**Kick-off: wall-mounted six-axis industrial arm**

A firm that rents out paint booths to joiners and metal shops wants a spraying arm that leaves the booth floor free. Its units change site and crew often, get knocked and are cleaned in a hurry. We expect to build 300 a year, at a middle price.

What it needs:

- It hangs on an upright booth frame, first axis horizontal and square to the wall. The frame offers a weldable area 480 wide by 520 high; parts standing clear of the frame may overhang it.
- It carries 6 kg at the tool face and reaches 1,482 mm from the first axis to the wrist centre.
- Axis speeds are 145°/s for axes 1 to 3, 225°/s for axes 4 and 5, and 360°/s for axis 6.
- It swings through at least 300° about the first axis.
- Without anything that stays on the frame, it weighs no more than 160 kg, so that a workshop hoist can hang it.
- The tool face follows ISO 9409-1-50-4-M6.
- The existing cabinet holds the drives and supplies three-phase 220 V, 24 V and 5 V. Its two cables end in size 16B rectangular hoods.
- The gun needs air from a 6 mm hose and four 24 V, 1 A lines, available no further back than the elbow.
- It holds its load in any position when power fails, and still knows its position after two years in store.
- Running axis 1, 2 or 3 into its end of travel at full speed must not damage the main structure.
- Water-based overspray must stay out of drives and wiring, and come off the arm quickly. There is no explosive atmosphere.
- Motors, belts and any memory battery can be changed with the arm on the wall.

The choice of processes and suppliers is open.

---

## What hanging on a wall does to the loads

With axis 1 horizontal, gravity works against the first joint as well as the shoulder and elbow. The load alone asks 60 N × (1.482 + 0.100) m = 95 N m of axis 1. With the arm's own weight I estimate 410, 300 and 125 N m for axes 1 to 3 at full stretch, still to be tested. Most of that is the arm itself, so everything beyond the shoulder must be light, while mass in the fixed base costs no joint torque.

The reach is 170 mm from axis 1 to axis 2, a 495 mm link, then 140 mm across and 805 mm along the forearm: 170 + 495 + √(140² + 805²) = 1,482 mm.

## Where the motors go

| Choice | Taken | Weighed | Why it loses |
|---|---|---|---|
| Motor 1 | on the axis, turning with the column | in the base, under the reducer | the motor is 173 mm long and the room there 168 deep; a deeper base pushes the arm off the wall |
| Upper arm | one link beside the shoulder | a fork round it | the second cheek needs the side where motor 2 stands |
| Motor 4 | beside the elbow barrel, with a belt | in line behind the reducer | it blocks the 29 mm bore that takes the wrist cables |
| Motors 5 and 6 | in the root of the wrist fork | at the elbow, with long shafts | shafts fill the same bore, to save 1.2 kg × 9.81 × 0.668 m = 8 N m of axis 3's 230 |
| Drive of axis 6 | belt, cross shaft and mitre gears | motor in the tilting body | its half width is 20 mm; the web that holds reducer 5 is 15 from the middle |

A straight link face, 69 mm from the arm's mid-plane, would pass motor 1's body by 7 mm, so the link bows out to 92 at its waist.

## Torque at each joint

| Axis | Gravity, N m | Rated / peak, N m | Motor × ratio before losses | Brake holds, N m |
|---|---|---|---|---|
| 1 | 410 | 620 / 1,850 | 6.4 × 129 = 826 | 1,032 |
| 2 | 300 | 412 / 1,029 | 6.4 × 126 = 806 | 1,008 |
| 3 | 125 | 230 / 612 | 2.4 × 126 = 302 | 504 |
| 4 | 6, load alone | 36 / 105 | 0.64 × 80 = 51 | 104 |
| 5 | 6, load alone | 18 / 44 | 0.32 × 80 = 26 | 26 |
| 6 | none if centred | 11 / 33 | 0.32 × 50 = 16 | 16 |

Axes 1 to 3 get cycloidal reducers, whose own main bearings carry the joints. Axes 4 to 6 get 50:1 strain-wave units. Belts of 25 to 40 and 15 to 24 teeth make axes 4 and 5 80:1, which at 3,000 rpm gives 225°/s. Axis 1 needs 145 × 129 / 6 = 3,118 rpm, and its motor allows 4,500.

The tight spot is the bearing of axis 4. I estimate a tilting moment of 101 N m at rest, of 258 allowed, but 416 with axes 1 to 3 at full speed together. A larger unit doesn't fit: the 112 mm bore already leaves 8 mm of wall in the 128 mm barrel. The controller therefore limits the wrist centre to 14 m/s² in combined moves, which gives 243 N m.

At the forearm's root, 92 mm outside and 80 inside, 243 N m makes 243,000 / 32,700 = 7 MPa, where sand-cast A356 endures about 55. Stress does not set that size.

## Hitting the end of travel

At full speed the stretched arm carries an estimated 146, 104 and 33 J into the stops of axes 1 to 3. At each stop, replaceable polyurethane takes the first of the blow.

On axis 1 a 25 mm dog in the column meets a pad on a steel block, whose 10 mm web bends and limits the force to about 29 kN. At the dog's root that is 29,000 × 16 / 1,534 = 302 MPa. Normal peak torque gives 1,850 / 0.2 = 9.3 kN, which leaves the web straight: 9,250 × 12 / 533 = 208 MPa, and C45 yields above 300. Axis 2 has two 24 mm buffers. Axis 3 has capped pins, 24 mm thick in their seats.

## Materials and processes at 300 a year

| Pieces | Material | Process | What it asks of the shape |
|---|---|---|---|
| Base | cast iron | sand cast, milled | 1° draft, 3 mm stock, two cores |
| Column | ductile iron | sand cast, milled | a solid lug for the dog |
| Link arm, elbow, forearm, fork, wrist covers | aluminium A356 | sand cast, milled | walls mostly 7 to 10 mm, down to 3 in the covers |
| Tilting body, caps, pulleys | aluminium 6061-T6 | turned, milled | round blanks |
| Roll motor plate | aluminium 6061-T6 | laser, milled | flat |
| Stop dog and pins, tool flange | 42CrMo4 | turned | plain bar shapes |
| Trunnion, shafts, bearing flange | C45 | turned | seats reached from the ends |
| Stop block / pressure rings | C45 | milled / laser | thick web / flat |
| Wall, connector and plug plates, brackets, column cover, cable box lid | S235 or DC01 | laser, some bent | one thickness, one bend at most |
| Guide tube; hose clip | acetal; PA12 | turned; printed | small |
| Gaskets | NBR | cut from sheet | flat |

Welded links would still need every joint seat milled, and would need many pieces for the cable rooms that cores give at once. Die-casting tools are hard to repay at this volume.

Bought are the motors with brakes and absolute encoders, reducers, belts, bearings, mitre gears, seals, conduit and sockets.

## Getting wires and air past the joints

The harness crosses axis 1 as a rolling loop in the 54 mm between pedestal and bell. It passes axes 2 and 3 in free loops of 36 mm conduit, 400 and 295 mm long, held at both ends, and runs inside the link arm between them. At the elbow it feeds an air regulator and a four-pole tool socket. Wrist cables run along axis 4 through an acetal tube, off the fast input shaft, and twist over the forearm's length.

Overspray meets gaskets, grommets, a V-ring at axis 1 and a rubber insert where the bundle enters the elbow. Stretch film on link and forearm is thrown away when dirty.

## Hanging it, building it, mending it

Four M16 on a 280 mm square hold the base to a welded plate. One dowel sits in a round hole, the other in a slot that points at it, so scatter in their distance cannot jam them. Until the bolts are tight, one dowel may carry 143 × 9.81 / 50.3 = 28 MPa.

Reducer 1 goes under the column; the loop is laid, the column lowered and its output screwed from below. Then come motors 1 and 2, link arm, elbow, forearm and the wrist, which is built aside. Covers close last. Two M12 threads in the column take eyes that lift the folded arm.

The battery sits under an outside screw cap. Three plug pairs and an earth screw part the wrist cables. With their tie inside the barrel cut as well, the belt of axis 4 comes out through the mouth under the elbow cap. The wrist belts lie under side covers. A joint must be propped before its belt or its motor, and with it its brake, comes off. Before release, axes 1 to 3 must get a lock that comes with the arm, grips wherever the joint has stopped and holds twice the gravity torques above, since those are estimates.

## Check against the brief

- **Reach:** met, 1,482 mm.
- **6 kg:** static torque suffices on every axis by estimate; to be tested.
- **Speeds:** met for one axis alone: no motor passes 3,118 rpm, and the wrist centre's 2.53² × 1.482 = 9.5 m/s², or 13.3 in all at the end of a 0.4 s ramp, stays under 14. Missed for full-speed combined moves, which are slowed to spare bearing 4. The buyer must be asked before release whether the spraying can live with that; if not, axis 4 needs a larger bearing in a wider, heavier barrel. As 243 of 258 N m is close for an estimate, the 14 m/s² must be set again once forearm and wrist are weighed.
- **Swing:** met, ±170° = 340°, of 300° asked.
- **Mass:** 143 kg estimated, of 160 allowed, plus 32 for the wall plate; to be weighed.
- **Frame area:** met, the plate is 435 wide by 470 high, on 480 by 520. Axis 1 is square to it as drawn; how it is kept flat in welding must be worked out.
- **Tool face, hoods, air and lines:** met, with four M6 on a 50 mm circle, two 16B sockets, and at the elbow a 6 mm hose outlet and four poles of 4 A.
- **Holding without power:** met on paper, the brakes hold at least 2.5 times the gravity torques in the table.
- **Position memory:** 8.5 Ah / 0.3 mA = 28,300 h, or 3.2 years; ageing in store to be tested.
- **End stops:** to be tested. The polyurethane's stiffness is estimated and the energies leave out the spinning rotors. Even so I estimate 215 MPa at the mouth of the dog's seat and 145 at the pins', close to where ductile iron and A356 yield. The rotors must be added and the stops sized again before release. After a crash, pads, block, buffers and caps are renewed and zeros checked.
- **Overspray:** missed in the column's tub and the hollow of the link arm. Both are open to the booth, so mist can reach the sleeved harness there. Before release the harness must be closed in along both, with its ends and branches sealed; the model does not have this enclosure yet. Elsewhere to be tested.
- **Cleaning:** to be tested.
- **Service on the wall:** missed for motors 1 to 3. Access is provided, but what their locks can grip on both sides of each joint, to hold 820, 600 and 250 N m, has still to be worked out; the model does not have these locks yet. All service is to be tried with a fitter.
- **Moves and knocks:** not shown; a guard for conduit loops, regulator and motor plugs has to be designed.
- **Price:** not costed; quotes for castings, motors and reducers are needed first.

The conduits are a known weak spot. At the ends of travel they bend on about 43 and 34 mm inside, tight for their size, so they are wearing parts. Changing one means drawing the wires out of it. Short loops keep the arm slim, but this point stays open: longer loops or moved clamps must bring the bends up to the least radius that the conduit's maker allows, and how long they last there must be tested, to set when they are changed.

design.py (build123d, millimetres) builds the pieces and their assembly, and ends with product, the parts list, where each made piece names the folder of its shop programs. Part 1 of 5:

FILE: design.py
"""Six-axis industrial arm for 6 kg, reach 1482, bolted to a wall."""

from collections import namedtuple
from functools import cache
from math import acos, atan2, cos, degrees, hypot, pi, radians, sin, sqrt, tan

from build123d import *


# Each link is drawn in its own frame, as on a floor: z along axis 1, x forward, y along axis 2.

# ---- Axes
SHOULDER_X, SHOULDER_Z = 170, 420
LINK_LENGTH = 495
ELBOW_OFFSET = 140
FOREARM_LENGTH = 805
FLANGE_DISTANCE = 100
POSE = {1: 0, 2: -76, 3: 78, 4: 0, 5: 120, 6: 0}
RANGE = {1: (-170, 170), 2: (-90, 150), 3: (-150, 80), 4: (-180, 180), 5: (-135, 135), 6: (-360, 360)}
CYCLOID_RATIO, WAVE_RATIO = {1: 129, 2: 126, 3: 126}, 50

# ---- Shop practice
DRAFT = 1
STOCK = 3  # on cast faces that are machined
LEAD_IN = 0.5
FIT = 0.04  # off a pilot or shaft that slips into its seat
SLIDE = 0.02  # play of a bearing ring that floats, and of a hub on its key
BOND = 0.03  # room for retaining compound in a round seat
PRESS = 0.04  # on a stop pin in its reamed hole
PITCH = {3: 0.5, 4: 0.7, 5: 0.8, 6: 1, 8: 1.25, 10: 1.5, 12: 1.75, 16: 2}
CLEARANCE = {3: 3.4, 4: 4.5, 5: 5.5, 6: 6.6, 8: 9, 10: 11, 16: 18}
CAP_HEAD = {3: (5.5, 2.5), 4: (7, 3), 5: (8.5, 4), 6: (10, 5), 8: (13, 6), 10: (16, 8), 16: (24, 14)}  # ISO 4762: head, key
CAPTIVE_WASHER = {4: (8, 0.8), 5: (10, 1)}  # ISO 10644: outside, thickness; under heads on slots and on the castings at reducer 4
GATE_FLAT = 1  # where the gate of a casting is milled off
GASKET, GASKET_GAP = 1, 0.85
Key = namedtuple("Key", "width length shaft_depth hub_depth")  # DIN 6885
KEY = {2: Key(2, 6, 1.2, 1), 3: Key(3, 8, 1.8, 1.4), 5: Key(5, 14, 3, 2.3)}  # the 8 mm shafts take the 3 mm key that frame 40 servos come with
NOTCH_LENGTH, NOTCH_WIDTH = 10, 4  # zero marks: at an axis's zero a 4 mm gauge blade drops into a notch on each of its links

# ---- Bought drives
Ring = namedtuple("Ring", "circle count size start")
Cycloid = namedtuple("Cycloid", "flange pilot thick output depth case_screws output_screws dowel_at grams")
REDUCER = {
    1: Cycloid(189, 160, 20, 140, 52, Ring(175, 16, 8, 11.25), Ring(104, 12, 10, 15), 34, 9300),
    2: Cycloid(159, 135, 18, 118, 45, Ring(147, 16, 6, 11.25), Ring(90, 12, 10, 15), 29, 6300),
    3: Cycloid(133, 113, 17, 94, 43, Ring(123, 16, 5, 11.25), Ring(72, 10, 8, 18), 28, 3800),
}
PILOT_LENGTH, REDUCER_BORE, OUTPUT_RECESS = 20, 38, 4
MOTOR_TO_REDUCER = 43
O_RING_CORD, O_RING_AT, O_RING_SEAT, OUTPUT_O_RING = 2, 8, 1.5, 40
GREASE_ROOM, GREASE_CIRCLE = 2, 146
PORT, PORT_PITCH, PORT_STUD = 8, 1, 8  # the grease ports take taper plugs DIN 906 and taper fittings
SLEEVE, SEAL_OUTSIDE, SEAL_WIDTH = 35, 50, 8
MOTOR_RECESS = 6
GEAR_END = 73
KEY_WIDTH, KEY_LENGTH, KEY_AT = 6, 32, -34  # DIN 6885
DOWEL, DOWEL_LENGTH, WRIST_DOWEL, WRIST_DOWEL_LENGTH = 6, 16, 4, 10
# A dowel beside a pilot only clocks its joint, so it is a diamond pin, pressed in with its relieved sides toward and away from the axis
DIAMOND = {DOWEL: (1.5, 5), WRIST_DOWEL: (1, 3.4)}  # width of the lands, size across the relieved sides

Servo = namedtuple("Servo", "frame length cap cap_length pilot flange screws shaft shaft_length sockets out grams")
SERVO_130 = Servo(130, 135, 72, 38, 110, 13, Ring(145, 4, 8, 45), 22, 55, [(-77, -13, 106), (-77, 15, 106)], (0, 0, -1), 8200)
SERVO_110 = Servo(110, 100, 66, 30, 95, 12, Ring(130, 4, 8, 45), 19, 55, [(-67, 13, 44), (-67, -15, 44)], (0, 0, 1), 4600)
SERVO_60 = Servo(60, 76, 58, 20, 50, 7, Ring(70, 4, 5, 45), 14, 30, [(-40, 9.5, 24), (-40, -9.5, 24)], (0, 0, 1), 1300)
SERVO_40 = Servo(40, 72, 39, 18, 30, 5, Ring(46, 2, 4, 45), 8, 25, [(-23, 0, 62), (-23, 0, 80)], (-1, 0, 0), 600)

# The cases of the reducers have their catalogue sizes; the screw rings of their outputs are ordered to suit this arm
WAVE_FLANGE, WAVE_THICK, WAVE_BODY, WAVE_PILOT, WAVE_PILOT_LENGTH = 79, 8, 63, 48, 2  # size 17 units of axes 5 and 6, as CSG-17-2UH
WAVE_OUTPUT, WAVE_LENGTH, WAVE_CUP = 52, 34, 16
WAVE_CAM, WAVE_CAM_WIDTH, WAVE_HUB, WAVE_HUB_LENGTH, WAVE_SHAFT = 42, 7, 17, 11, 8  # the wave generator has no bearing: the shaft that drives it carries it
END_WASHER = (3.2, 12, 1.5)
WAVE_CASE_SCREWS, WAVE_OUTPUT_SCREWS, WAVE_DOWEL_AT = Ring(71, 8, 4, 22.5), Ring(42, 8, 4, 22.5), (-21, 0)
# Forearm and load tilt the bearing of reducer 4 with 101 N m at rest, of 258 allowed. The controller slows any combined move of axes 1 to 3 until the
# wrist centre's whole acceleration, centripetal and Coriolis parts included, is 14 m/s2 at most: 243 N m. One axis alone keeps its full speed and 0.4 s ramps.
ROLL_CASE, ROLL_OUTPUT, ROLL_PILOT, ROLL_SHAFT, ROLL_BORE = 85, 110, 78, 38, 29  # hollow size 25 unit of axis 4
ROLL_SEAT, ROLL_SPLIT, ROLL_FACE = 100, 118, 140
ROLL_CASE_SCREWS, ROLL_OUTPUT_SCREWS, GUIDE_SCREWS = Ring(77, 12, 4, 15), Ring(102, 12, 4, 15), Ring(54, 3, 3, 0)
ROLL_DOWEL_AT = (51, 0)

BELT_PITCH, BELT_WIDTH, BELT_BACK, PITCH_LINE = 5, 9, 1.2, 0.57  # HTD 5M
GROOVE_DEPTH, GROOVE_ROOT, GROOVE_FLANK, GROOVE_TIP = 2.16, 1.56, 7, 0.48  # HTD 5M pulley: depth, root radius, angle of each flank, tip radius
TEETH_WIDTH, RING_THICK = 10, 1.5
Pulley = namedtuple("Pulley", "teeth bore hub hub_length spigot key screw screw_length")
PULLEY = {15: Pulley(15, 8, 18, 8.5, 15, KEY[3], 3, 4), 25: Pulley(25, 14, 27, 9, 28, KEY[5], 4, 5), 40: Pulley(40, 38, 51, 9, 0, KEY[3], 3, 5)}
BEND_TEETH, BEND_WEB, BEND_SCREWS = 24, 4, Ring(9, 3, 3, 60)
MITRE_TEETH, MITRE_MODULE, MITRE_BORE, MITRE_BACK, MITRE_SCREW_AT, MITRE_SCREW_LENGTH = 20, 1, 6, 20, 16, 4
MITRE_SHIM = 0.5  # picked from 0.3 to 0.7 to set the backlash
BEARING = {"698": (8, 11.5, 19, 6), "6901": (12, 15.8, 24, 6), "6802": (15, 17.9, 24, 5), "6808": (40, 44.5, 52, 7)}  # bore, inner ring, outside, width

# ---- Wall plate and base
WALL_PLATE = (470, 435, 20)
BASE_PLATE, BASE_THICK, FOOT, FOOT_PITCH, FOOT_THICK = 328, 20, 96, 244, 28
BOLT_PITCH, BOLT_SEAT = 280, 26
WALL_DOWEL, WALL_DOWEL_DEPTH, WALL_DOWEL_AT = 8, 15, (104, -150)
WALL_DOWEL_SLOT = 10  # the first dowel locates the base; the second only clocks it, in a slot of this length that points at the first
BELL = [(159, 20), (148, 66), (140, 232)]  # radius, height
BELL_WALL, BASE_FLOOR = 9, 14
PEDESTAL, PEDESTAL_BORE, PEDESTAL_ROOF = 154, 130, 20
# The wall hides the output side of reducer 1, so a hose leads its grease port out to a plug in the bell
GREASE_ANGLE, GREASE_Z, GREASE_BOSS, GREASE_BOSS_AT, GREASE_PLUG_AT, HOSE_FITTING = 120, 85, 20, 124, 147, 16
BOX_FACE, BOX_STEP, BOX_HALF, BOX_NECK_HALF, BOX_TOP, BOX_WALL = -246, -186, 100, 88, 200, 14
PANEL_THICK = 5
SOCKET_Y, SOCKET_SCREWS, SOCKET_CUTOUT = (-62, -10), (32, 103), (35, 82)  # heavy-duty housing, size 16B
BOARD, BOARD_AT, BOARD_SCREWS, SPACER = (60, 96, 1.6), (50, -28), (52, 88), 8
CELL, HOLDER_THREAD, HOLDER_DEPTH, HOLDER_NECK, BATTERY_AT = (26, 50), 32, 36, 18, (54, 52)  # IEC R14 cell
EARTH_BAR, EARTH_BAR_AT, EARTH_BAR_SCREWS, TERMINAL_PITCH = (100, 10, 7), (-32, 72), 90, 7
AIR_HOSE, AIR_INLET_THREAD, AIR_INLET_DEPTH, AIR_INLET_AT = 6, 14, 18, (-6, -70)
NAME_PLATE, NAME_PLATE_AT = (58, 70, 0.5), (-215, -61)
SERIAL_PLATE, SERIAL_PLATE_AT = (26, 70, 0.5), (-231, 61)
BRACKET_WIDTH, BRACKET_HEIGHT, BRACKET_FOOT, BRACKET_THICK = 36, 62, 30, 3
BRACKET_RADIUS, BRACKET_ANGLE, BRACKET_TIE, BRACKET_SCREWS = 98, 218, 42, [(19, -9), (19, 9)]
EARTH_BOSS, EARTH_BOSS_AT = (18, 18), (-228, -36, 23)
OUTER_EARTH_AT = (-66, -154, BASE_THICK - 1)
V_RING_SEAT, V_RING_WIDTH = 276, 8  # V-275L
POINTER, POINTER_THICK, POINTER_Z, POINTER_SCREWS = (22, 16, 28), 3, 220, [(14, -7), (14, 7)]  # foot, leg, width
# The stops of axes 1 to 3 take the stretched arm with its load at full speed, 146, 104 and 33 J, without harm to a casting.
# After such a crash their pads, block, buffers and caps are renewed and the zeros checked.
# Axis 1: the column's dog squeezes a pad by 7 mm, 90 J. The web of the stop block then bends by 2 mm and holds the force to 29 kN,
# which gives 300 MPa in the dog and 215 at the mouth of its seat. The peak torque, 9.3 kN, leaves the web straight.
STOP_1_RADIUS, STOP_PAD, STOP_WEB, STOP_ROOT = 200, (32, 20, 14), 10, 2
STOP_FOOT, STOP_SCREWS = (64, 45, 8), (47, 28)

# ---- Column
TABLE, TABLE_BOTTOM, TABLE_TOP, SKIRT_BORE = 296, 235, 257, 278
MOTOR_1_FACE = 285
TUB_HALF, TUB_REAR, TUB_FRONT, TUB_WALL, TUB_FLOOR, TUB_RIM, TUB_PEAK = 100, 182, 96, 10, 256, 338, 412
TUB_COVER_EDGE, TUB_COVER_THICK = -91, 2.5
TUB_COVER_SCREWS = [(-99, -95), (-99, 0), (-99, 95), (-148, -95), (-148, 95), (-177, 0)]
TUB_DRAINS = [(-146, -60), (-146, 60)]
SHOULDER_HUB, HUB_2_FACE, MOTOR_FACE = 170, -62, 20
RISER_X, RISER_HOLE = -118, 36  # the harness comes up from the base
OUTLET_Z, CONDUIT_THREAD, CONDUIT, FITTING_BEND, FITTING_END = 296, 40, 36, 46, 84
GROMMET_HOLE, MOTOR_2_OUTLET_AT = 32, (95, 46, 322)
DOG, DOG_SUNK, DOG_FREE, DOG_SEAT = 25, 36, 26, 236
STOP_LUG, STOP_LUG_HALF = [(142, DOG_SEAT), (222, DOG_SEAT), (222, 278), (166, 296), (142, 296)], 23
# Axis 2: the link arm meets the whole face of a hard buffer, 3.8 kN/mm, and squeezes it by 7.4 mm with 28 kN. No metal meets within 9 mm.
BUFFER, BUFFER_HEIGHT, BUFFER_BORE = 24, 22, 8
BUFFER_PLATE, BUFFER_STUD = 3, 16
BACK_STOP_AT, BACK_STOP_SEAT = (66, -78), 337
FRONT_STOP_AT, FRONT_STOP_LUG = (161, -98, 279), [(150, 294), (176, 268), (152, 244), (120, 244), (120, 264)]
HUB_PLUG_Y = -31
COLUMN_NECK = [(60, 244), (146, 244), (166, 305), (215, 360), (110, 440), (60, 330)]  # x, z
TUB_PEAK_X, MOTOR_PAD, REDUCER_BOSS, REDUCER_BOSS_TOP = 58, 161, 192, 272
SIDE_PAD, SIDE_PAD_X, SIDE_PAD_HALF, SIDE_HOLE_AT = (148, 24), 7, 123, (66, 114)
CLAMP_PAD, CLAMP_PAD_AT, CLAMP_PAD_HOLES = (30, 32), (-51, 274), (16, -112)
# Two M12 eyes stand over the centre of mass of the arm, folded as drawn, so that it hangs square to the wall
LIFTING_EYE_ANGLE, LIFTING_EYE_Z, LIFTING_BOSS = 16, 320, (30, 22)
ZERO_LUG, HUB_BOSS, HUB_BOSS_AT, ZERO_2_ANGLE = (29, 19), (36, 56), (108, 461), 15
COLUMN_EARTH_AT = (-122, 46, TUB_FLOOR - 1)

# ---- Link arm
UPPER_HUB, WAIST, WAIST_FROM, WAIST_TO = 136, 94, 135, 415
LINK_PARTING = -100
LINK_OUTER = [(-90, -117), (0, -139), (110, -156), (250, -161), (400, -151), (495, -132), (570, -113)]  # z, y
LINK_INNER = [(-90, -69), (70, -69), (190, -92), (320, -92), (440, -67), (570, -67)]
LINK_WALL, LINK_HOLLOW = 8, (104, 418)
THROAT, THROAT_LENGTH, THROAT_ROUND = 50, 30, 8  # the conduit's way from each recess into the hollow
LOWER_RECESS, UPPER_RECESS = (61, 88, 23), (48, -62, 21)  # radius, distance and radius of the narrow end
LINK_FLOOR = {2: 18, 3: 16}
LINK_BLANKS = [(-27, 126), (27, 126), (-27, 402), (27, 402)]
STRIKER, STRIKER_FACE = (24, 28), 60  # meets the back buffer square on
# Steel rings spread the preload of the output screws, so that it presses the aluminium with 110 MPa at most
PRESSURE_RING_WIDTH, PRESSURE_RING_THICK = {2: 20, 3: 18}, 4
SUPPORT, SUPPORT_THICK, SUPPORT_ANGLE, SUPPORT_SCREWS = (19, 48, 30), 3, 40, [(11, -9), (11, 9)]  # foot, leg, width
CLAMP_AT, CLAMP_HEIGHT, CLAMP_WIDTH, CLAMP_WALL, CLAMP_SCREWS = 40, 26, 14, 4, [(0, -9), (0, 9)]
LINK_EARTH_AT = (30, 60)
MOUNT_HEIGHT = 10

# ---- Elbow
BARREL, BARREL_REAR, BARREL_FRONT, BARREL_BORE, BARREL_MOUTH = 128, -70, 139, 110, 100
BULKHEAD, BULKHEAD_BORE, BULKHEAD_FACE = 92, 66, 88
FEED_PAD, FEED_PAD_ANGLE = 7, 25  # thickens the barrel inward, so that the hub's risers feed cable box and bulkhead as they freeze
ELBOW_HUB, HUB_3_FACE = 156, -60
ELBOW_NECK, ELBOW_NECK_SIDE = [(-60, -10), (-66, -ELBOW_OFFSET), (66, -ELBOW_OFFSET), (84, -10)], 50
CAP_THICK, CAP_SEAT, CAP_SCREWS = 16, 6, Ring(111, 5, 4, 54)
CABLE_BOX, CABLE_BOX_AT, CABLE_BOX_FACE, LID_THICK = (62, 66), (28, 13), -116, 3
BOX_ROOT, BOX_ROOT_FACE = (78, 71), -65
CABLE_BOX_BORE, CABLE_BOX_STEP, CABLE_BOX_WAY = 54, 10, 40
TIE_POST, TIE_POST_LENGTH, TIE_POST_AT, ARM_BUNDLE = 10, 100, (28, 52, 10), 15
PLUG_PLATE, PLUG_PLATE_X, PLUG_PLATE_THICK = [(-15, -21), (15, -21), (49, -7), (48, 13), (39, 30), (15, 21), (-15, 21)], -35, 1.5  # y, z
PLUG_PLATE_RADIUS, PLUG_CUTOUT, PLUG_PITCH = 43, (21, 8), 13  # the ears of the housings snap into the cut-outs
LID_SCREWS = (50, 54)
BOX_PLUG_Y, BOX_HOLES_AT, REAR_PLUG_AT = -78, [(-76, 31), (-76, 40)], (-62, 25)
RIB_X, RIB_WIDTH, RIB_HALF, RIB_TOP, RIB_HOLE_Y = (-33, 92), 14, 35, 68, 27
BELT_CASE_REAR, BELT_CASE_FRONT, BELT_CASE_END, BELT_CASE_HALF = 55, 93, 131, 43
MOTOR_4_Y, MOTOR_4_PLATE, MOTOR_4_SCREWS, BELT_4_X = 95.5, (60, 84, 8), (44, 72), 67  # belt 355-5M
# Axis 3: the link arm squeezes the 5 mm wall of a cap by 3 mm with 22 kN, which gives 600 MPa in the pin and 145 at the mouth of its seat.
ELBOW_STOPS, STOP_PIN, STOP_PIN_FREE, STOP_CAP = [(22, -47), (88, -90.5)], 18, 39, 28
STOP_SHANK, STOP_PIN_SUNK, STOP_CONE, STOP_WALL = 24, 46, 9, 9
ELBOW_GROMMET_AT, TOOL_SOCKET_X = (-45, 63, -39), 5
ELBOW_EARTH_X, ELBOW_EARTH_RADIUS, ELBOW_EARTH_BOSS = -42, 45, (11, 15)
REGULATOR_Y = -99

# ---- Forearm and wrist
TUBE_LENGTH, TUBE_ROOT, TUBE_TIP, TUBE_COLLAR, TUBE_FLANGE, TUBE_FLANGE_THICK, TUBE_WALL = 450, 92, 80, 90, 126, 17, 7
TAPER_START, TAPER_END, TUBE_NECK = 110, 320, TUBE_ROOT + 1
POCKET_WIDTH, POCKET_LENGTH, POCKET_FLOOR, POCKET_END = 36, 46, 28, 432
WRIST_SCREW_AT = (34, 8)
WRIST_SPIGOT, SPIGOT_LENGTH, TUBE_BORE = 54, 4, 40
GUIDE_TUBE, GUIDE_BORE, GUIDE_LENGTH = 27, 22, 81
FORK_HEIGHT, FORK_HALF, FORK_REAR, FORK_SHOULDER, FORK_NECK, FORK_RIM = 104, 57, -203, -179, 88, 10
WINDOW, WINDOW_END = 82, -104
CHEEK, MOTOR_FLOOR, MOTOR_FLOOR_END, CHEEK_WEB = 47, 44, -84, 6  # floors of the belt pockets
FORK_DOWEL_RADIUS, FORK_EARTH_AT = 36, (-187.5, 9)
FORK_BLANK_AT = (-83, 51, 51.2)
COVER_HEIGHT, COVER_CHAMFER, COVER_WALL, COVER_SEAT = 17, 13, 3, 4
COVER_SCREWS = [(-194, 33), (-124, 47.5), (-44, 47.5), (33.5, 33.5)]
WRIST_MOTOR_Z, WRIST_BELT_SPAN = 20.5, {5: 138.6, 6: 137.5}  # belts 375-5M and 350-5M
WRIST_PLATE, WRIST_PLATE_X, WRIST_PLATE_SCREWS = (88, 40, 5), -136.5, [(-37, 0), (34, -13), (34, 13)]
BELT_Y = 59.5
BEND_BOSS, BEND_BOSS_LENGTH, BEND_FLANGE, BEND_RIM, BEND_COLLAR = 28, 11, 3.5, 1.5, 1.5  # bearing flange and input shaft of axis 5
BALL, BALL_HALF, BALL_BACK, NOSE, BALL_CAP, BALL_CAP_THICK, BALL_PORT = 116, 39, -45, 52, 70, 3, 30
BALL_CAP_SCREWS = Ring(58, 4, 3, 45)
BALL_WEB, BALL_ROOM = 6, 50
BEND_DOWEL_LENGTH, BEND_DOWEL_SEAT = 8, 3.5  # its hole in the web is blind, so it can't work out into the mitre gears
CROSS_BEARING_AT, TRUNNION_FLANGE = 26, 4
BEVEL_BEARINGS_AT, BEVEL_COLLAR, BEVEL_LIP, END_PLAY = (27.5, 41), 15, 22, 0.04
RETAINER, RETAINER_SCREWS = (21, 44, 2.5), Ring(34, 3, 3, 90)  # bore, outside, thickness
TOOL_FLANGE, TOOL_PILOT, TOOL_SCREWS, TOOL_SEAT = 63, 31.5, Ring(50, 4, 6, 45), 8  # ISO 9409-1-50-4-M6
CLIP_AT = (-171, 12)

# ---- Sizes that follow
FOREARM_PITCH = radians(POSE[2] + POSE[3])
AXIS_1_HEIGHT = SHOULDER_X + LINK_LENGTH * sin(radians(POSE[2])) + ELBOW_OFFSET * sin(FOREARM_PITCH) + FOREARM_LENGTH * cos(FOREARM_PITCH) + BALL / 2
REDUCER_1_SEAT = MOTOR_1_FACE - MOTOR_TO_REDUCER
PEDESTAL_SEAT = REDUCER_1_SEAT - REDUCER[1].depth
FORK_FACE = ROLL_FACE + TUBE_LENGTH - FOREARM_LENGTH
BALL_SEAT = WAVE_LENGTH - WAVE_THICK - CHEEK
X, Y, Z = Vector(1, 0, 0), Vector(0, 1, 0), Vector(0, 0, 1)
CUT = Mode.SUBTRACT


# ======== Features

Bore = namedtuple("Bore", "name places steps kind cored pitch", defaults=["drill", 0, 0])  # steps: (diameter, depth)
Flat = namedtuple("Flat", "name plane outline")
Slot = namedtuple("Slot", "name plane length width depth")  # round-ended, along the x of its plane


def facing(origin, normal, x_dir=None):
    """A place on a face; its z points out of the metal."""
    return Plane(origin, x_dir or (Y if abs(normal.X) > 0.5 else X), normal).location


def ring(place, screws):
    return [place * Rot(0, 0, screws.start + 360 * k / screws.count) * Pos(screws.circle / 2, 0) for k in range(screws.count)]


def grid(place, width, height):
    return [place * Pos(i * width / 2, j * height / 2) for i, j in ((-1, -1), (1, -1), (1, 1), (-1, 1))]


def lifted(places, by):
    return [place * Pos(0, 0, by) for place in places]


def behind(place, depth=0):
    """The same place seen from the other side of a wall."""
    return place * Pos(0, 0, -depth) * Rot(180, 0, 0)


def tapped(name, places, size, depth, through=False, pitch=0):
    return Bore(name, places, [(size, depth)], "tap through" if through else "tap", pitch=pitch or PITCH[size])


def seat(name, place, steps, cored=0):
    return Bore(name, [place], steps, "seat", cored)


def notch(axis, place, depth, length=NOTCH_LENGTH):
    return Slot(f"zero mark of axis {axis}", place, length, NOTCH_WIDTH, depth)


def keyseat(d, at, key):
    return Slot("keyseat", facing((d / 2, 0, at), X, Z), key.length, key.width, key.shaft_depth)


def keyway(d, key):
    """Cuts a keyway toward x through a hub with the bore d."""
    top = d / 2 + key.hub_depth
    prism(rectangle(top, key.width + SLIDE, at=(top / 2, 0)), -50, 50, mode=CUT)


def wrist_dowel(place, depth=WRIST_DOWEL_LENGTH / 2 + 1):
    return Bore("dowel", [place], [(WRIST_DOWEL, depth)], "ream")


def tap_drill(bore):
    """Diameter and full depth of the hole under a blind thread."""
    size, depth = bore.steps[-1]
    return round(size - bore.pitch, 2), depth + 2 * bore.pitch


def has_lead_in(steps, k):
    deep = steps[k][1] - (steps[k - 1][1] if k else 0) > O_RING_SEAT
    return deep and (k == 0 or steps[k - 1][0] - steps[k][0] >= 18)


def bore_outline(bore):
    points, top = [(0, 1)], 0
    for k, (d, depth) in enumerate(bore.steps):
        edge = LEAD_IN if bore.kind == "seat" and has_lead_in(bore.steps, k) else 0
        points += [(d / 2 + edge, -top if k else 1)]
        if edge:
            points += [(d / 2 + edge, 0)] * (k == 0) + [(d / 2, -top - edge)]
        points += [(d / 2, -depth)]
        top = depth
    if bore.kind == "tap":
        d, depth = tap_drill(bore)
        points += [(d / 2, -top), (d / 2, -depth)]
    point = d / 2 * tan(radians(20)) if bore.kind in ("tap", "ream") else 0
    return points + [(0, -depth - point)]


def polygon(points, radius=0):
    if sum(a[0] * b[1] - a[1] * b[0] for a, b in zip(points, points[1:] + points[:1])) < 0:
        points = points[::-1]
    with BuildSketch() as outline:
        with BuildLine():
            Polyline(*points, close=True)
        make_face()
        if radius:
            fillet(outline.vertices(), radius)
    return outline.sketch


def rectangle(width, height, radius=0, at=(0, 0)):
    with BuildSketch() as outline, Locations(at):
        RectangleRounded(width, height, radius) if radius else Rectangle(width, height)
    return outline.sketch


def disc(d, at=(0, 0)):
    with BuildSketch() as outline, Locations(at):
        Circle(d / 2)
    return outline.sketch


def oblong(length, width):
    with BuildSketch() as outline:
        SlotOverall(length, width)
    return outline.sketch


def hexagon(across_flats):
    with BuildSketch() as outline:
        RegularPolygon(across_flats / 2, 6, major_radius=False)
    return outline.sketch


def turned(profile, places=(Location(),), mode=Mode.ADD):
    """Revolves (radius, z) or (radius, z, corner radius) about the z of each place."""
    with BuildPart() as body:
        with BuildSketch(Plane.XZ) as section:
            add(polygon([point[:2] for point in profile]))
            for r, z, *corner in profile:
                if corner:
                    fillet(section.vertices().sort_by_distance((r, z, 0))[0], *corner)
        revolve(axis=Axis.Z)
    add([place * body.part for place in places], mode=mode)


def prism(outline, start, end, place=Location(), mode=Mode.ADD):
    extrude(place * Pos(0, 0, start) * outline, end - start, dir=Plane(place).z_dir, mode=mode)


def rod(d, start, end, place=Location(), mode=Mode.ADD):
    prism(disc(d), start, end, place, mode)


def drafted(outline, place, up, down=0, mode=Mode.ADD, draft=DRAFT):
    """Extrudes an outline with draft, to both sides of its parting."""
    with BuildPart() as body:
        if down:
            extrude(outline, down, taper=draft)
            mirror(about=Plane.XY, mode=Mode.REPLACE)
        if up:
            extrude(outline, up, taper=draft)
    add(place * body.part, mode=mode)


def leg_face(thick, angle):
    """Inside of the leg of a bent strip; the leg runs toward -x."""
    return Pos(0, 0, 2 * thick) * Rot(0, angle, 0) * Pos(0, 0, -thick)


def bent(foot, leg, thick, angle):
    """A strip with one bend at x = 0, from the outlines of its foot and its leg."""
    prism(foot, 0, thick)
    revolve(Plane.YZ * rectangle(foot.bounding_box().size.Y, thick, at=(0, thick / 2)), Axis((0, 0, 2 * thick), Y), angle)
    prism(leg, -thick, 0, leg_face(thick, angle))


def tab(length, width, holes=()):
    """Outline from x = 0 to a rounded end at x = length, with holes for M5."""
    with BuildSketch() as outline:
        add(rectangle(abs(length), width, at=(length / 2, 0)))
        fillet(outline.vertices().group_by(Axis.X)[-(length > 0)], 5)
        for at in holes:
            add(disc(CLEARANCE[5], at), mode=CUT)
    return outline.sketch


def blend(body, radius):
    """Rounds the inside corners that the last feature has made."""
    fillet(body.edges(Select.NEW), radius)


def machine(*features):
    for feature in features:
        if isinstance(feature, Flat):
            prism(feature.outline, 0, 2 * STOCK, feature.plane, CUT)
        elif isinstance(feature, Slot):
            prism(oblong(feature.length, feature.width), -feature.depth, 1, feature.plane, CUT)
        else:
            turned(bore_outline(feature), feature.places, CUT)


SIDE = facing((0, 0, 0), -Y)  # sketches in x and z
ALONG = facing((0, 0, 0), X)  # bodies turned about x


def on_side(x, y, z):
    return facing((x, y, z), Y if y > 0 else -Y)


# ======== Drives of axes 1 to 3

# The motor's keyed input gear passes a shaft seal into a cycloidal reducer. Its case is screwed to the link
# that carries the motor, its output to the other link, and its two main bearings carry the joint.

DRIVE = {  # the motor's face on the link that carries it
    1: Pos(0, 0, MOTOR_1_FACE),
    2: facing((SHOULDER_X, MOTOR_FACE, SHOULDER_Z), Y, Z),
    3: facing((0, MOTOR_FACE, -ELBOW_OFFSET), Y),
}
OUTPUT = {  # the reducer's output face on the link that it holds
    1: Pos(0, 0, PEDESTAL_SEAT),
    2: facing((0, MOTOR_FACE - MOTOR_TO_REDUCER - REDUCER[2].depth, 0), Y),
    3: facing((0, MOTOR_FACE - MOTOR_TO_REDUCER - REDUCER[3].depth, LINK_LENGTH), Y),
}
OUTPUT_WALL = {1: PEDESTAL_ROOF, **LINK_FLOOR}
SHAFT_WAY = SLEEVE + 5
MOTOR_WALL = MOTOR_TO_REDUCER - PILOT_LENGTH - GREASE_ROOM
HUB = {2: SHOULDER_HUB, 3: ELBOW_HUB}


def reducer_seat(axis):
    return DRIVE[axis] * Pos(0, 0, -MOTOR_TO_REDUCER)


def drive_room(axis, mouth):
    """Section of the cored room for a reducer and its input gear, from the motor's face."""
    unit, floor = REDUCER[axis], -MOTOR_WALL - STOCK
    shaft, pilot, flange = SHAFT_WAY / 2 - STOCK, unit.pilot / 2 - STOCK, (unit.flange + 1) / 2 - STOCK
    shoulder, end = -MOTOR_TO_REDUCER - STOCK, -MOTOR_TO_REDUCER - mouth - 2 * STOCK
    return [(0, 2 * STOCK), (shaft, 2 * STOCK), (shaft, floor), (pilot, floor, 3), (pilot, shoulder), (flange, shoulder), (flange, end), (0, end)]


def grease_port(axis):
    """The port on the motor's side. The other is in the middle of the output face, so that fresh grease has to cross the reducer"""
    if axis == 1:
        return DRIVE[1] * Pos(GREASE_CIRCLE / 2, 0)
    return DRIVE[axis] * Rot(0, 0, {2: -22.5, 3: 0}[axis]) * facing((HUB[axis] / 2, 0, -MOTOR_WALL), X)


def drive_features(axis, servo, mouth):
    unit = REDUCER[axis]
    steps = [(unit.flange + 1, mouth)] * (mouth > 0) + [(unit.pilot, mouth + PILOT_LENGTH + GREASE_ROOM)]
    motor = [(servo.pilot, MOTOR_RECESS), (SEAL_OUTSIDE, MOTOR_RECESS + SEAL_WIDTH), (SHAFT_WAY, MOTOR_TO_REDUCER - PILOT_LENGTH + STOCK)]
    size = unit.case_screws.size
    wall = MOTOR_WALL + 2 * STOCK if axis == 1 else (HUB[axis] - unit.pilot) / 2
    return [
        tapped("grease port", lifted([grease_port(axis)], STOCK if axis == 1 else 0.5), PORT, wall, axis == 1, PORT_PITCH),
        seat(f"motor {axis} pilot and seal seat", DRIVE[axis], motor, SHAFT_WAY - 2 * STOCK),
        tapped(f"motor {axis} screws", ring(DRIVE[axis], servo.screws), servo.screws.size, 15),
        seat(f"reducer {axis} seat", behind(reducer_seat(axis), mouth), steps, SHAFT_WAY - 2 * STOCK),
        tapped(f"reducer {axis} case screws", ring(behind(reducer_seat(axis)), unit.case_screws), size, 18 if size == 8 else 15),
    ]


def output_features(axis):
    unit, place = REDUCER[axis], OUTPUT[axis]
    return [
        seat(f"reducer {axis} output pilot and O-ring seat", place * Pos(0, 0, OUTPUT_RECESS), [(unit.output, OUTPUT_RECESS), (OUTPUT_O_RING + 2 * O_RING_CORD, OUTPUT_RECESS + O_RING_SEAT)]),
        Bore(f"reducer {axis} output screws", ring(place, unit.output_screws), [(CLEARANCE[unit.output_screws.size], OUTPUT_WALL[axis] + STOCK + 1)]),
        Bore(f"reducer {axis} dowel", [place * Pos(unit.dowel_at, 0)], [(DOWEL, DOWEL_LENGTH / 2 + 1)], "ream"),
        tapped(f"reducer {axis} output grease port", lifted([place], -O_RING_SEAT), PORT, OUTPUT_WALL[axis] - O_RING_SEAT, True, PORT_PITCH),
    ]


def pressure_ring(axis):
    screws, width = REDUCER[axis].output_screws, PRESSURE_RING_WIDTH[axis]
    with BuildPart() as plate:
        with BuildSketch():
            Circle((screws.circle + width) / 2)
            Circle((screws.circle - width) / 2, mode=CUT)
            with PolarLocations(screws.circle / 2, screws.count, screws.start):
                Circle(CLEARANCE[screws.size] / 2, mode=CUT)
        extrude(amount=PRESSURE_RING_THICK)
    return plate.part


def make_shoulder_pressure_ring():
    return pressure_ring(2)


def make_elbow_pressure_ring():
    return pressure_ring(3)


# ======== Base

PANEL = facing((BOX_FACE, 0, BOX_TOP / 2), X)  # its z points into the box
PANEL_SCREWS = [(y * (BOX_HALF - BOX_WALL / 2), z * 75) for y in (-1, 1) for z in (-1, 0, 1)] + [(0, z * (BOX_TOP - BOX_WALL) / 2) for z in (-1, 1)]
WALL_BOLTS = grid(Location(), BOLT_PITCH, BOLT_PITCH)
WALL_DOWELS = [Rot(0, 0, turn) * Pos(WALL_DOWEL_AT) for turn in (0, 180)]
CLOCKING_SLOT = facing(WALL_DOWELS[1].position, -Z, Vector(WALL_DOWEL_AT))
BASE_BRACKET = Rot(0, 0, BRACKET_ANGLE) * Pos(BRACKET_RADIUS, 0, BASE_FLOOR)
STOP_1 = Pos(-STOP_1_RADIUS, 0, BOX_TOP)
STOP_PADS = [STOP_1 * on_side(0, side * STOP_WEB / 2, STOP_FOOT[2] + STOP_ROOT + STOP_PAD[1] / 2) for side in (-1, 1)]
BASE_EARTH = facing(EARTH_BOSS_AT, -X)
GREASE_LINE = Rot(0, 0, GREASE_ANGLE) * facing((0, 0, GREASE_Z), X)
GREASE_INLET = GREASE_LINE * Pos(0, 0, GREASE_PLUG_AT)
ZERO_POINTER = facing((0, -BELL[2][0], POINTER_Z), -Y, -Z)
V_RING_Z = TABLE_BOTTOM - V_RING_WIDTH
BAR_SCREWS = [Pos(EARTH_BAR_AT) * Pos(side * EARTH_BAR_SCREWS / 2, 0) for side in (-1, 1)]


def wall_plate_features():
    return [tapped("base bolts", WALL_BOLTS, 16, WALL_PLATE[2], True), Bore("dowels", WALL_DOWELS, [(WALL_DOWEL, WALL_DOWEL_DEPTH)], "ream")]


def wall_plate_blank():
    return rectangle(*WALL_PLATE[:2], 4)


def make_wall_plate():
    with BuildPart() as plate:
        prism(wall_plate_blank(), -WALL_PLATE[2], 0)
        machine(*wall_plate_features())
    return plate.part


def box_outline(inset, rear):
    half, neck = BOX_HALF - inset, BOX_NECK_HALF - inset
    side = [(rear, half), (BOX_STEP, half), (BOX_STEP + 18, neck), (-90, neck)]
    return polygon(side + [(x, -y) for x, y in reversed(side)])


@cache
def base_outside():
    under = Pos(0, 0, -STOCK)
    with BuildPart() as bell:
        turned([(0, -STOCK), (BELL[0][0] + 0.5, -STOCK), BELL[0], (*BELL[1], 150), BELL[2], (0, BELL[2][1])])
        drafted(box_outline(-3.5, BOX_FACE - STOCK - 2.5), under, BOX_TOP + STOCK)
        blend(bell, 5)
    with BuildPart() as body:
        drafted(rectangle(BASE_PLATE, BASE_PLATE, 40), under, BASE_THICK + STOCK)
        for corner in grid(under, FOOT_PITCH, FOOT_PITCH):
            drafted(rectangle(FOOT, FOOT, 26), corner, FOOT_THICK + STOCK)
        fillet(body.edges().group_by(Axis.Z)[-1], 3)
        add(bell.part)
    return body.part


@cache
def base_rooms():
    """The ring-shaped room of the cable loop with the connector box, and the room under the pedestal."""
    inner = [(r - BELL_WALL, z) for r, z in BELL]
    top, pedestal = BELL[2][1] + 5, PEDESTAL_SEAT + OUTPUT_RECESS + STOCK
    roof = PEDESTAL_SEAT - PEDESTAL_ROOF - 2
    with BuildPart() as under:
        turned([(0, -10), (PEDESTAL_BORE / 2, -10), (PEDESTAL_BORE / 2, roof, 3), (0, roof)])
    with BuildPart() as loop:
        turned([(PEDESTAL / 2, BASE_FLOOR, 8), (inner[0][0], BASE_FLOOR, 8), (*inner[1], 140), (inner[2][0], top), (0, top), (0, pedestal), (PEDESTAL / 2, pedestal)])
        prism(box_outline(BOX_WALL, BOX_FACE - 15), BASE_FLOOR, BOX_TOP - BOX_WALL)
        prism(rectangle(EARTH_BOSS[0], 2 * EARTH_BOSS[0], 6, (0, EARTH_BOSS[0] / 2)), -EARTH_BOSS[1], 0, BASE_EARTH, CUT)
        rod(GREASE_BOSS, GREASE_BOSS_AT, GREASE_PLUG_AT, GREASE_LINE, CUT)
        rod(GREASE_BOSS, 0, PEDESTAL / 2 + 1, GREASE_LINE)  # window for the hose
        add(under.part, mode=CUT)
    return loop.part, under.part


def base_features():
    under, roof = behind(Location()), behind(OUTPUT[1], PEDESTAL_ROOF + 2)
    screws = REDUCER[1].output_screws
    return [
        Flat("mounting face", under, rectangle(440, 350, at=(-40, 0))),
        Bore("seats of the output screws and the hose fitting", [*ring(roof, screws), roof], [(18, 2)], "spot face"),
        Bore("wall dowels", [behind(place) for place in WALL_DOWELS], [(WALL_DOWEL, FOOT_THICK + 2)], "ream"),
        Slot("dowel slot", CLOCKING_SLOT, WALL_DOWEL_SLOT, WALL_DOWEL + FIT, WALL_DOWEL_DEPTH + 1),
        tapped("cable bracket", [behind(BASE_BRACKET * Pos(p), BASE_FLOOR) for p in BRACKET_SCREWS], 5, BASE_FLOOR, True),
        tapped("earth", [BASE_EARTH], 5, 9),
        Flat("pedestal", OUTPUT[1] * Pos(0, 0, OUTPUT_RECESS), disc(PEDESTAL + 10)),
        *output_features(1),
        tapped("grease inlet", lifted([GREASE_INLET], 0.5), PORT, GREASE_PLUG_AT - GREASE_BOSS_AT + 0.5, True, PORT_PITCH),
        Bore("wall bolt seats", lifted(WALL_BOLTS, FOOT_THICK), [(34, FOOT_THICK - BOLT_SEAT)], "spot face"),
        Bore("wall bolts", lifted(WALL_BOLTS, BOLT_SEAT), [(CLEARANCE[16], BOLT_SEAT)]),
        tapped("stop block", grid(STOP_1, *STOP_SCREWS), 8, BOX_WALL, True),
        Bore("seat of the outer earth", lifted([Pos(OUTER_EARTH_AT)], 1), [(13, 1)], "spot face"),
        tapped("outer earth", [Pos(OUTER_EARTH_AT)], 5, 9),
        Flat("pointer seat", ZERO_POINTER * Pos(8, 0) * Rot(0, 0, 90), rectangle(48, 32)),
        tapped("zero pointer", [ZERO_POINTER * Pos(at) for at in POINTER_SCREWS], 5, BELL_WALL, True),
        Flat("connector face", behind(PANEL), rectangle(2 * BOX_HALF + 16, BOX_TOP + 16)),
        tapped("connector plate", [behind(PANEL * Pos(p)) for p in PANEL_SCREWS], 5, 10),
    ]


def make_base():
    r, top = V_RING_SEAT / 2, BELL[2][1]
    with BuildPart() as base:
        add(base_outside())
        add(base_rooms(), mode=CUT)
        machine(*base_features())
        turned([(r, V_RING_Z), (r + 5, V_RING_Z), (r + 5, top), (r - LEAD_IN, top), (r, top - LEAD_IN)], mode=CUT)
    return base.part


def stop_block_web():
    return rectangle(STOP_PAD[0], STOP_WEB, 1)


def stop_block_features():
    return [Bore("screws", grid(Pos(0, 0, STOP_FOOT[2]), *STOP_SCREWS), [(CLEARANCE[8], STOP_FOOT[2])])]


def make_stop_block():
    with BuildPart() as block:
        prism(rectangle(*STOP_FOOT[:2]), 0, STOP_FOOT[2])
        prism(stop_block_web(), STOP_FOOT[2], STOP_FOOT[2] + STOP_ROOT + STOP_PAD[1])
        fillet(block.faces().filter_by(Axis.Z).sort_by(Axis.Z)[1].inner_wires()[0].edges(), STOP_ROOT)
        machine(*stop_block_features())
    return block.part


def zero_pointer_outlines():
    foot, leg, width = POINTER
    with BuildSketch() as notched:
        add(tab(-leg, width))
        add(rectangle(2 * NOTCH_LENGTH, NOTCH_WIDTH, at=(-leg, 0)), mode=CUT)
    return tab(foot, width, POINTER_SCREWS), notched.sketch


def make_zero_pointer():
    with BuildPart() as pointer:
        bent(*zero_pointer_outlines(), POINTER_THICK, 90)
    return pointer.part


def connector_plate_features():
    sockets = [place for y in SOCKET_Y for place in grid(Pos(y, 0), *SOCKET_SCREWS)]
    holes = [("sockets and earth bar", sockets + BAR_SCREWS, 4), ("board", grid(Pos(BOARD_AT), *BOARD_SCREWS), 3)]
    return [tapped(*hole, PANEL_THICK, True) for hole in holes]


def connector_plate_blank():
    with BuildSketch() as blank:
        RectangleRounded(2 * BOX_HALF, BOX_TOP - 1, 4)
        with Locations([(y, 0) for y in SOCKET_Y]):
            RectangleRounded(*SOCKET_CUTOUT, 2, mode=CUT)
        with Locations(PANEL_SCREWS):
            Circle(CLEARANCE[5] / 2, mode=CUT)
        for at, thread in ((BATTERY_AT, HOLDER_THREAD), (AIR_INLET_AT, AIR_INLET_THREAD)):
            add(disc(thread + 0.5, at), mode=CUT)
    return blank.sketch


def make_connector_plate():
    with BuildPart() as plate:
        prism(connector_plate_blank(), -PANEL_THICK, 0)
        machine(*connector_plate_features())
    return plate.part


def make_connector_gasket():
    with BuildPart() as gasket:
        with BuildSketch():
            RectangleRounded(2 * BOX_HALF, BOX_TOP - 1, 4)
            RectangleRounded(2 * (BOX_HALF - BOX_WALL), BOX_TOP - 2 * BOX_WALL, 2, mode=CUT)
            with Locations(PANEL_SCREWS):
                Circle(CLEARANCE[5] / 2, mode=CUT)
        extrude(amount=GASKET)
    return gasket.part


def make_name_plate():
    with BuildPart() as plate:
        prism(rectangle(*NAME_PLATE[:2], 2), 0, NAME_PLATE[2])
    return plate.part


def make_serial_plate():
    with BuildPart() as plate:
        prism(rectangle(*SERIAL_PLATE[:2], 2), 0, SERIAL_PLATE[2])
    return plate.part


def make_encoder_board():
    with BuildPart() as board:
        with BuildSketch():
            Rectangle(*BOARD[:2])
            with GridLocations(*BOARD_SCREWS, 2, 2):
                Circle(3.2 / 2, mode=CUT)
        extrude(amount=BOARD[2])
    return board.part


TIE_SLOT, TIE_SLOT_PITCH = (10, 4), 20


def make_cable_bracket():
    t = BRACKET_THICK
    with BuildPart() as bracket:
        with BuildSketch(Plane.XZ) as section:
            add(polygon([(0, 0), (BRACKET_FOOT, 0), (BRACKET_FOOT, t), (t, t), (t, BRACKET_HEIGHT), (0, BRACKET_HEIGHT)]))
            fillet(section.vertices().sort_by_distance((t, t))[0], t)
            fillet(section.vertices().sort_by_distance((0, 0))[0], 2 * t)
        extrude(amount=BRACKET_WIDTH / 2, both=True)
        with Locations(BRACKET_SCREWS):
            Hole(CLEARANCE[5] / 2)
        with BuildSketch(Plane.YZ), Locations((0, BRACKET_TIE)), GridLocations(0, TIE_SLOT_PITCH, 1, 2):
            SlotOverall(*TIE_SLOT)
        extrude(amount=t, mode=CUT)
    return bracket.part


# ======== Column

STOP_DOG = behind(Pos(STOP_1_RADIUS, 0, DOG_SEAT))
COLUMN_BRACKET = behind(Rot(0, 0, BRACKET_ANGLE) * Pos(BRACKET_RADIUS, 0, REDUCER_1_SEAT))
OUTLET = on_side(RISER_X, -TUB_HALF, OUTLET_Z)
MOTOR_2_OUTLET = facing(MOTOR_2_OUTLET_AT, X)
COLUMN_MOUNT = DRIVE[1] * Pos(0, SERVO_130.frame / 2 + 8.5)

STOPS_2 = [Pos(*BACK_STOP_AT, BACK_STOP_SEAT), Pos(FRONT_STOP_AT) * Rot(0, 45, 0)]
SIDE_HOLES = [Pos(SIDE_HOLE_AT[0], side * SIDE_HOLE_AT[1], TABLE_TOP + 5) for side in (-1, 1)]
LIFTING_EYES = [Rot(0, 0, side * LIFTING_EYE_ANGLE) * facing((1 - TUB_REAR, 0, LIFTING_EYE_Z), -X) for side in (-1, 1)]
ZERO_2 = Rot(0, ZERO_2_ANGLE, 0) * Pos(-SHOULDER_HUB / 2 - 2, 0)  # from axis 2
SHOULDER_PLUG = Pos(SHOULDER_X, HUB_PLUG_Y, SHOULDER_Z + SHOULDER_HUB / 2)
HUB_2_MOUTH = MOTOR_FACE - MOTOR_TO_REDUCER - HUB_2_FACE


def tub_outline(inset=0):
    half, rear, front = TUB_HALF - inset, TUB_REAR - inset, TUB_FRONT - inset
    corner = -sqrt(rear**2 - half**2)
    with BuildSketch() as outline:
        with BuildLine():
            ThreePointArc((corner, half), (-rear, 0), (corner, -half))
            Polyline((corner, -half), (front - 3, -half), (front, 0), (front - 3, half), (corner, half))
        make_face()
        fillet(outline.vertices().group_by(Axis.X)[-2], 36 - inset)
        fillet(outline.vertices().group_by(Axis.X)[0], 6)
    return outline.sketch


@cache
def column_outside():
    rim, r = TUB_RIM + STOCK, TABLE / 2
    left, right = STOCK - HUB_2_FACE, MOTOR_FACE + STOCK
    with BuildPart() as tub:
        prism(tub_outline(), TABLE_BOTTOM + 2, TUB_PEAK)
        turned([(r - 5, TABLE_BOTTOM), (r - 5, 240), (TUB_REAR + 5, 247), (TUB_REAR + 5, TABLE_BOTTOM)], mode=CUT)
        ramp = polygon([(-200, rim), (TUB_COVER_EDGE + 6, rim), (TUB_PEAK_X, TUB_PEAK + 1), (-200, TUB_PEAK + 1)])
        prism(ramp, -TUB_HALF - 1, TUB_HALF + 1, SIDE, CUT)
        prism(rectangle(400, 100, at=(0, HUB_2_FACE - 42)), rim, TUB_PEAK + 1, mode=CUT)
    with BuildPart() as body:
        turned([(0, TABLE_BOTTOM - STOCK), (r, TABLE_BOTTOM - STOCK), (r, TABLE_TOP - 9, 6), (0, TABLE_TOP + 10)])
        add(tub.part)
        blend(body, 3)
        drafted(polygon(COLUMN_NECK, 8), SIDE, left, right)
        drafted(disc(SHOULDER_HUB + 1, (SHOULDER_X, SHOULDER_Z)), SIDE, left, right)
        blend(body, 3)
        drafted(rectangle(*HUB_BOSS, 4, HUB_BOSS_AT), SIDE, 20, 6)
        drafted(rectangle(*SIDE_PAD, 5, (SIDE_PAD_X, TABLE_TOP - 5)), SIDE, SIDE_PAD_HALF, SIDE_PAD_HALF)
        drafted(rectangle(*CLAMP_PAD, 4, CLAMP_PAD_AT), on_side(0, -TUB_HALF + 4, 0), SIDE_PAD_HALF + 3 - TUB_HALF)
        drafted(rectangle(*ZERO_LUG, 4, (0, TABLE_BOTTOM + 10)), on_side(0, -TUB_HALF + 4, 0), r + 18 - TUB_HALF)
        drafted(polygon(STOP_LUG, 2), SIDE, STOP_LUG_HALF, STOP_LUG_HALF)
        drafted(polygon(FRONT_STOP_LUG, 4), SIDE, BUFFER / 2 + 2 - FRONT_STOP_AT[1])
    return body.part


@cache
def column_rooms():
    """The tub with the room of reducer 1, and the room of reducer 2."""
    rim, pad, boss = TUB_RIM + STOCK, MOTOR_1_FACE + STOCK, REDUCER_BOSS / 2
    with BuildPart() as tub:
        prism(tub_outline(TUB_WALL), TUB_FLOOR, TUB_PEAK + 2)
        fillet(tub.edges().group_by(Axis.Z)[0], 4)
        turned([(0, TUB_FLOOR), (boss + 1, TUB_FLOOR), (boss, REDUCER_BOSS_TOP, 4), (MOTOR_PAD / 2 + 1, REDUCER_BOSS_TOP + 1), (MOTOR_PAD / 2, pad), (0, pad)], mode=CUT)
        rod(BUFFER + 6, TUB_FLOOR, rim, Pos(BACK_STOP_AT), CUT)
        prism(rectangle(14, 2 * TUB_HALF, at=(TUB_COVER_SCREWS[1][0], 0)), TUB_RIM - 13, rim, mode=CUT)  # bridge under the cover
        for eye in LIFTING_EYES:
            rod(LIFTING_BOSS[0], -LIFTING_BOSS[1], 0, eye, CUT)
        turned(drive_room(1, 0), [DRIVE[1]])
        turned([(0, TABLE_BOTTOM - STOCK - 2), (SKIRT_BORE / 2, TABLE_BOTTOM - STOCK - 2), (SKIRT_BORE / 2 - 1, REDUCER_1_SEAT - STOCK, 3), (0, REDUCER_1_SEAT - STOCK)])
    with BuildPart() as hub:
        turned(drive_room(2, HUB_2_MOUTH), [DRIVE[2]])
    return tub.part, hub.part


def column_features():
    under = behind(reducer_seat(1))
    pad_holes = [Pos(CLAMP_PAD_AT[0] + side * CLAMP_PAD_HOLES[0] / 2, CLAMP_PAD_HOLES[1], CLAMP_PAD_AT[1] + CLAMP_PAD[1] / 2) for side in (-1, 1)]
    return [
        Flat("seal face", behind(Pos(0, 0, TABLE_BOTTOM)), disc(TABLE + 6)),
        Flat("reducer 1 face", under, disc(SKIRT_BORE - 5)),
        Flat("motor 1 face", DRIVE[1], disc(164)),
        Flat("cover face", Pos(0, 0, TUB_RIM), rectangle(110, 2 * TUB_HALF + 30, 10, (TUB_COVER_EDGE - 54, 0))),
        Flat("hub face", on_side(SHOULDER_X, HUB_2_FACE, SHOULDER_Z), disc(SHOULDER_HUB + 8)),
        Flat("motor 2 face", DRIVE[2], rectangle(SHOULDER_HUB + 12, SHOULDER_HUB, 10.5, (0, TUB_FRONT + 1 - SHOULDER_X + SHOULDER_HUB / 2))),
        Flat("gate flat", Pos(SHOULDER_X, 0, SHOULDER_Z + (SHOULDER_HUB + 1) / 2 - GATE_FLAT), rectangle(40, 2 * (MOTOR_FACE + STOCK))),
        *drive_features(1, SERVO_130, 0),
        *drive_features(2, SERVO_130, HUB_2_MOUTH),
        tapped("cable bracket", [COLUMN_BRACKET * Pos(p) for p in BRACKET_SCREWS], 5, 9),
        Bore("harness way", [under * Pos(RISER_X, 0)], [(RISER_HOLE, TUB_FLOOR - REDUCER_1_SEAT + 1)], "bore"),
        Bore("drains", [Pos(*at, TUB_FLOOR) for at in TUB_DRAINS], [(CLEARANCE[6], 15)]),
        tapped("cover screws", [Pos(*p, TUB_RIM) for p in TUB_COVER_SCREWS], 4, 9),
        Bore("seat of the dog", [STOP_DOG], [(DOG, DOG_SUNK)], "ream"),
        Bore("back stop seat", lifted(STOPS_2[:1], 4), [(BUFFER + 2, 4)], "spot face"),
        tapped("back stop", STOPS_2[:1], 8, 19),
        Flat("front stop seat", STOPS_2[1], rectangle(40, 40)),
        tapped("front stop", STOPS_2[1:], 8, 19),
        tapped("side holes", SIDE_HOLES, 8, TABLE_TOP + 5 - TABLE_BOTTOM + STOCK, True),
        tapped("pad holes", pad_holes, 5, 9),
        *[Flat("seat of a lifting eye", eye, rectangle(40, 40)) for eye in LIFTING_EYES],
        tapped("lifting eyes", LIFTING_EYES, 12, LIFTING_BOSS[1], True),
        *[notch(1, facing((0, -TABLE / 2 - 10, TABLE_BOTTOM + 10 + side * ZERO_LUG[1] / 2), side * Z, Y), ZERO_LUG[1] / 2 + 0.5, 16) for side in (-1, 1)],
        notch(2, Pos(SHOULDER_X, 0, SHOULDER_Z) * ZERO_2 * on_side(0, HUB_2_FACE, 0), 10),
        Bore("seat of the earth", lifted([Pos(COLUMN_EARTH_AT)], 1), [(13, 1)], "spot face"),
        tapped("earth", [Pos(COLUMN_EARTH_AT)], 5, 8.5),
        seat("conduit outlet", OUTLET, [(CONDUIT_THREAD + 0.5, TUB_WALL + 1)]),
        Bore("motor 2 cable outlet", lifted([MOTOR_2_OUTLET], 1), [(GROMMET_HOLE, TUB_WALL + 2)]),
        tapped("tie mount", [COLUMN_MOUNT], 5, 11),
        tapped("hub plug", [SHOULDER_PLUG], 5, 8, True),
    ]


def dog_section():
    r = (DOG + PRESS) / 2
    return [(0, -DOG_SUNK), (r - 1, -DOG_SUNK), (r, 1 - DOG_SUNK), (r, DOG_FREE - 1), (r - 1, DOG_FREE), (0, DOG_FREE)]


def puller_thread(end):
    return tapped("puller thread", [Pos(0, 0, end)], 8, 12)


def make_stop_dog():
    with BuildPart() as dog:
        turned(dog_section())
        machine(puller_thread(DOG_FREE))
    return dog.part


def make_column():
    with BuildPart() as column:
        add(column_outside())
        add(column_rooms(), mode=CUT)
        machine(*column_features())
    return column.part


def make_column_cover():
    with BuildPart() as cover:
        with BuildSketch():
            add(tub_outline())
            with Locations((TUB_COVER_EDGE, 0)):
                Rectangle(TABLE, TABLE, align=(Align.MIN, Align.CENTER), mode=CUT)
            with Locations(TUB_COVER_SCREWS):
                Circle(CLEARANCE[4] / 2, mode=CUT)
        extrude(amount=TUB_COVER_THICK)
    return cover.part


# ======== Link arm

RECESS = {2: (0, *LOWER_RECESS), 3: (LINK_LENGTH, *UPPER_RECESS)}
RECESS_FLOOR = {axis: OUTPUT[axis].position.Y - LINK_FLOOR[axis] for axis in RECESS}
LINK_DRAINS = [on_side(0, RECESS_FLOOR[axis] - STOCK, z) for axis, z in ((2, 94), (3, 426))]  # they also hold it on the mill
LINK_EARTH = on_side(LINK_EARTH_AT[0], RECESS_FLOOR[2] - STOCK + 1, LINK_EARTH_AT[1])
LINK_SUPPORTS = [facing(drain.position, -Y, reach * Z) * Pos(-SUPPORT_SCREWS[0][0], 0) for drain, (_, _, reach, _) in zip(LINK_DRAINS, RECESS.values())]
SUPPORT_HOLES = [place * Pos(at) for place in LINK_SUPPORTS for at in SUPPORT_SCREWS]
STRIKER_AT, STRIKER_HEIGHT = facing((-STRIKER_FACE, LINK_PARTING, SHOULDER_X - BACK_STOP_AT[0]), Y), LINK_INNER[0][1] - LINK_PARTING


def teardrop(axis, grow=0):
    z, large, reach, small = RECESS[axis]
    lean = (large - small) / reach
    ends = [(z, large + grow), (z + reach, small + grow)]
    side = [(r * sqrt(1 - lean**2), at + r * lean) for at, r in ends]
    with BuildSketch() as outline:
        add(polygon(side + [(-x, at) for x, at in reversed(side)]))
        for at, r in ends:
            add(disc(2 * r, (0, at)))
    return outline.sketch


def link_outline(grow=0):
    def touch(centre, r, z, way):
        turn = atan2(z - centre, half) - way * acos(r / hypot(half, z - centre))
        return r * cos(turn), centre + r * sin(turn)

    half, lower, upper = WAIST / 2 + grow, SHOULDER_HUB / 2 + grow, UPPER_HUB / 2 + grow
    side = [touch(0, lower, WAIST_FROM, 1), (half, WAIST_FROM), (half, WAIST_TO), touch(LINK_LENGTH, upper, WAIST_TO, -1)]
    other = [(-x, z) for x, z in side]
    with BuildSketch() as outline:
        with BuildLine():
            FilletPolyline(*side, radius=160)
            ThreePointArc(side[-1], (0, LINK_LENGTH + upper), other[-1])
            FilletPolyline(*other, radius=160)
            ThreePointArc(other[0], (0, -lower), side[0])
        make_face()
    return outline.sketch


def link_bow(inset=0):
    """The link arm seen from the front, in y and z."""
    outer, inner = [(y + inset, z) for z, y in LINK_OUTER], [(y - inset, z) for z, y in LINK_INNER]
    with BuildSketch() as bow:
        with BuildLine():
            Spline(*outer)
            Polyline(outer[0], *inner[:2])
            Spline(*inner[1:3], tangents=[(0, 1), (0, 1)])
            Line(*inner[2:4])
            Spline(*inner[3:5], tangents=[(0, 1), (0, 1)])
            Polyline(*inner[4:], outer[-1])
        make_face()
    return bow.sketch


@cache
def link_body(grow=0):
    with BuildPart() as body:
        drafted(link_outline(grow), on_side(0, LINK_PARTING, 0), 70, 45)
        prism(link_bow(-grow), -100, 100, ALONG, Mode.INTERSECT)
        for way, radius in ((-1, 10), (1, 6)):
            edges = [edge for face in body.faces() if way * face.normal_at().Y > 0.8 for edge in face.edges()]
            fillet([edge for edge in edges if edges.count(edge) == 1], radius + grow)
    return body.part


@cache
def link_outside():
    with BuildPart() as body:
        add(link_body())
        for axis, d in ((2, SHOULDER_HUB), (3, UPPER_HUB)):
            drafted(disc(d - 16), OUTPUT[axis] * Pos(0, 0, -10), 10 + OUTPUT_RECESS + STOCK, draft=3)
        drafted(rectangle(22, 24, 4, (-6, -SHOULDER_HUB / 2 + 2)), on_side(0, LINK_PARTING, 0), 8, 16)  # lug under the hub of axis 2
        drafted(rectangle(*STRIKER, 2, (STRIKER[0] / 2 - STOCK, 0)), STRIKER_AT, STRIKER_HEIGHT)
    return body.part


def link_throat(axis, end, sense):
    """From the end of the hollow, where its mouth is rounded, to a recess."""
    side = [(THROAT / 2, sense * THROAT_LENGTH), (THROAT / 2, 0), (THROAT / 2 + THROAT_ROUND + 1, 0), (THROAT / 2 + THROAT_ROUND + 1, -sense * THROAT_ROUND)]
    with BuildSketch() as outline:
        add(polygon(side + [(-x, z) for x, z in reversed(side)]))
        fillet([outline.vertices().sort_by_distance((x * THROAT / 2, 0, 0))[0] for x in (-1, 1)], THROAT_ROUND)
    with BuildPart() as throat:
        prism(outline.sketch, 0, 80, on_side(0, RECESS_FLOOR[axis] - STOCK, end))
        prism(link_bow(LINK_WALL), -WAIST / 2, WAIST / 2, ALONG, Mode.INTERSECT)
    return throat.part
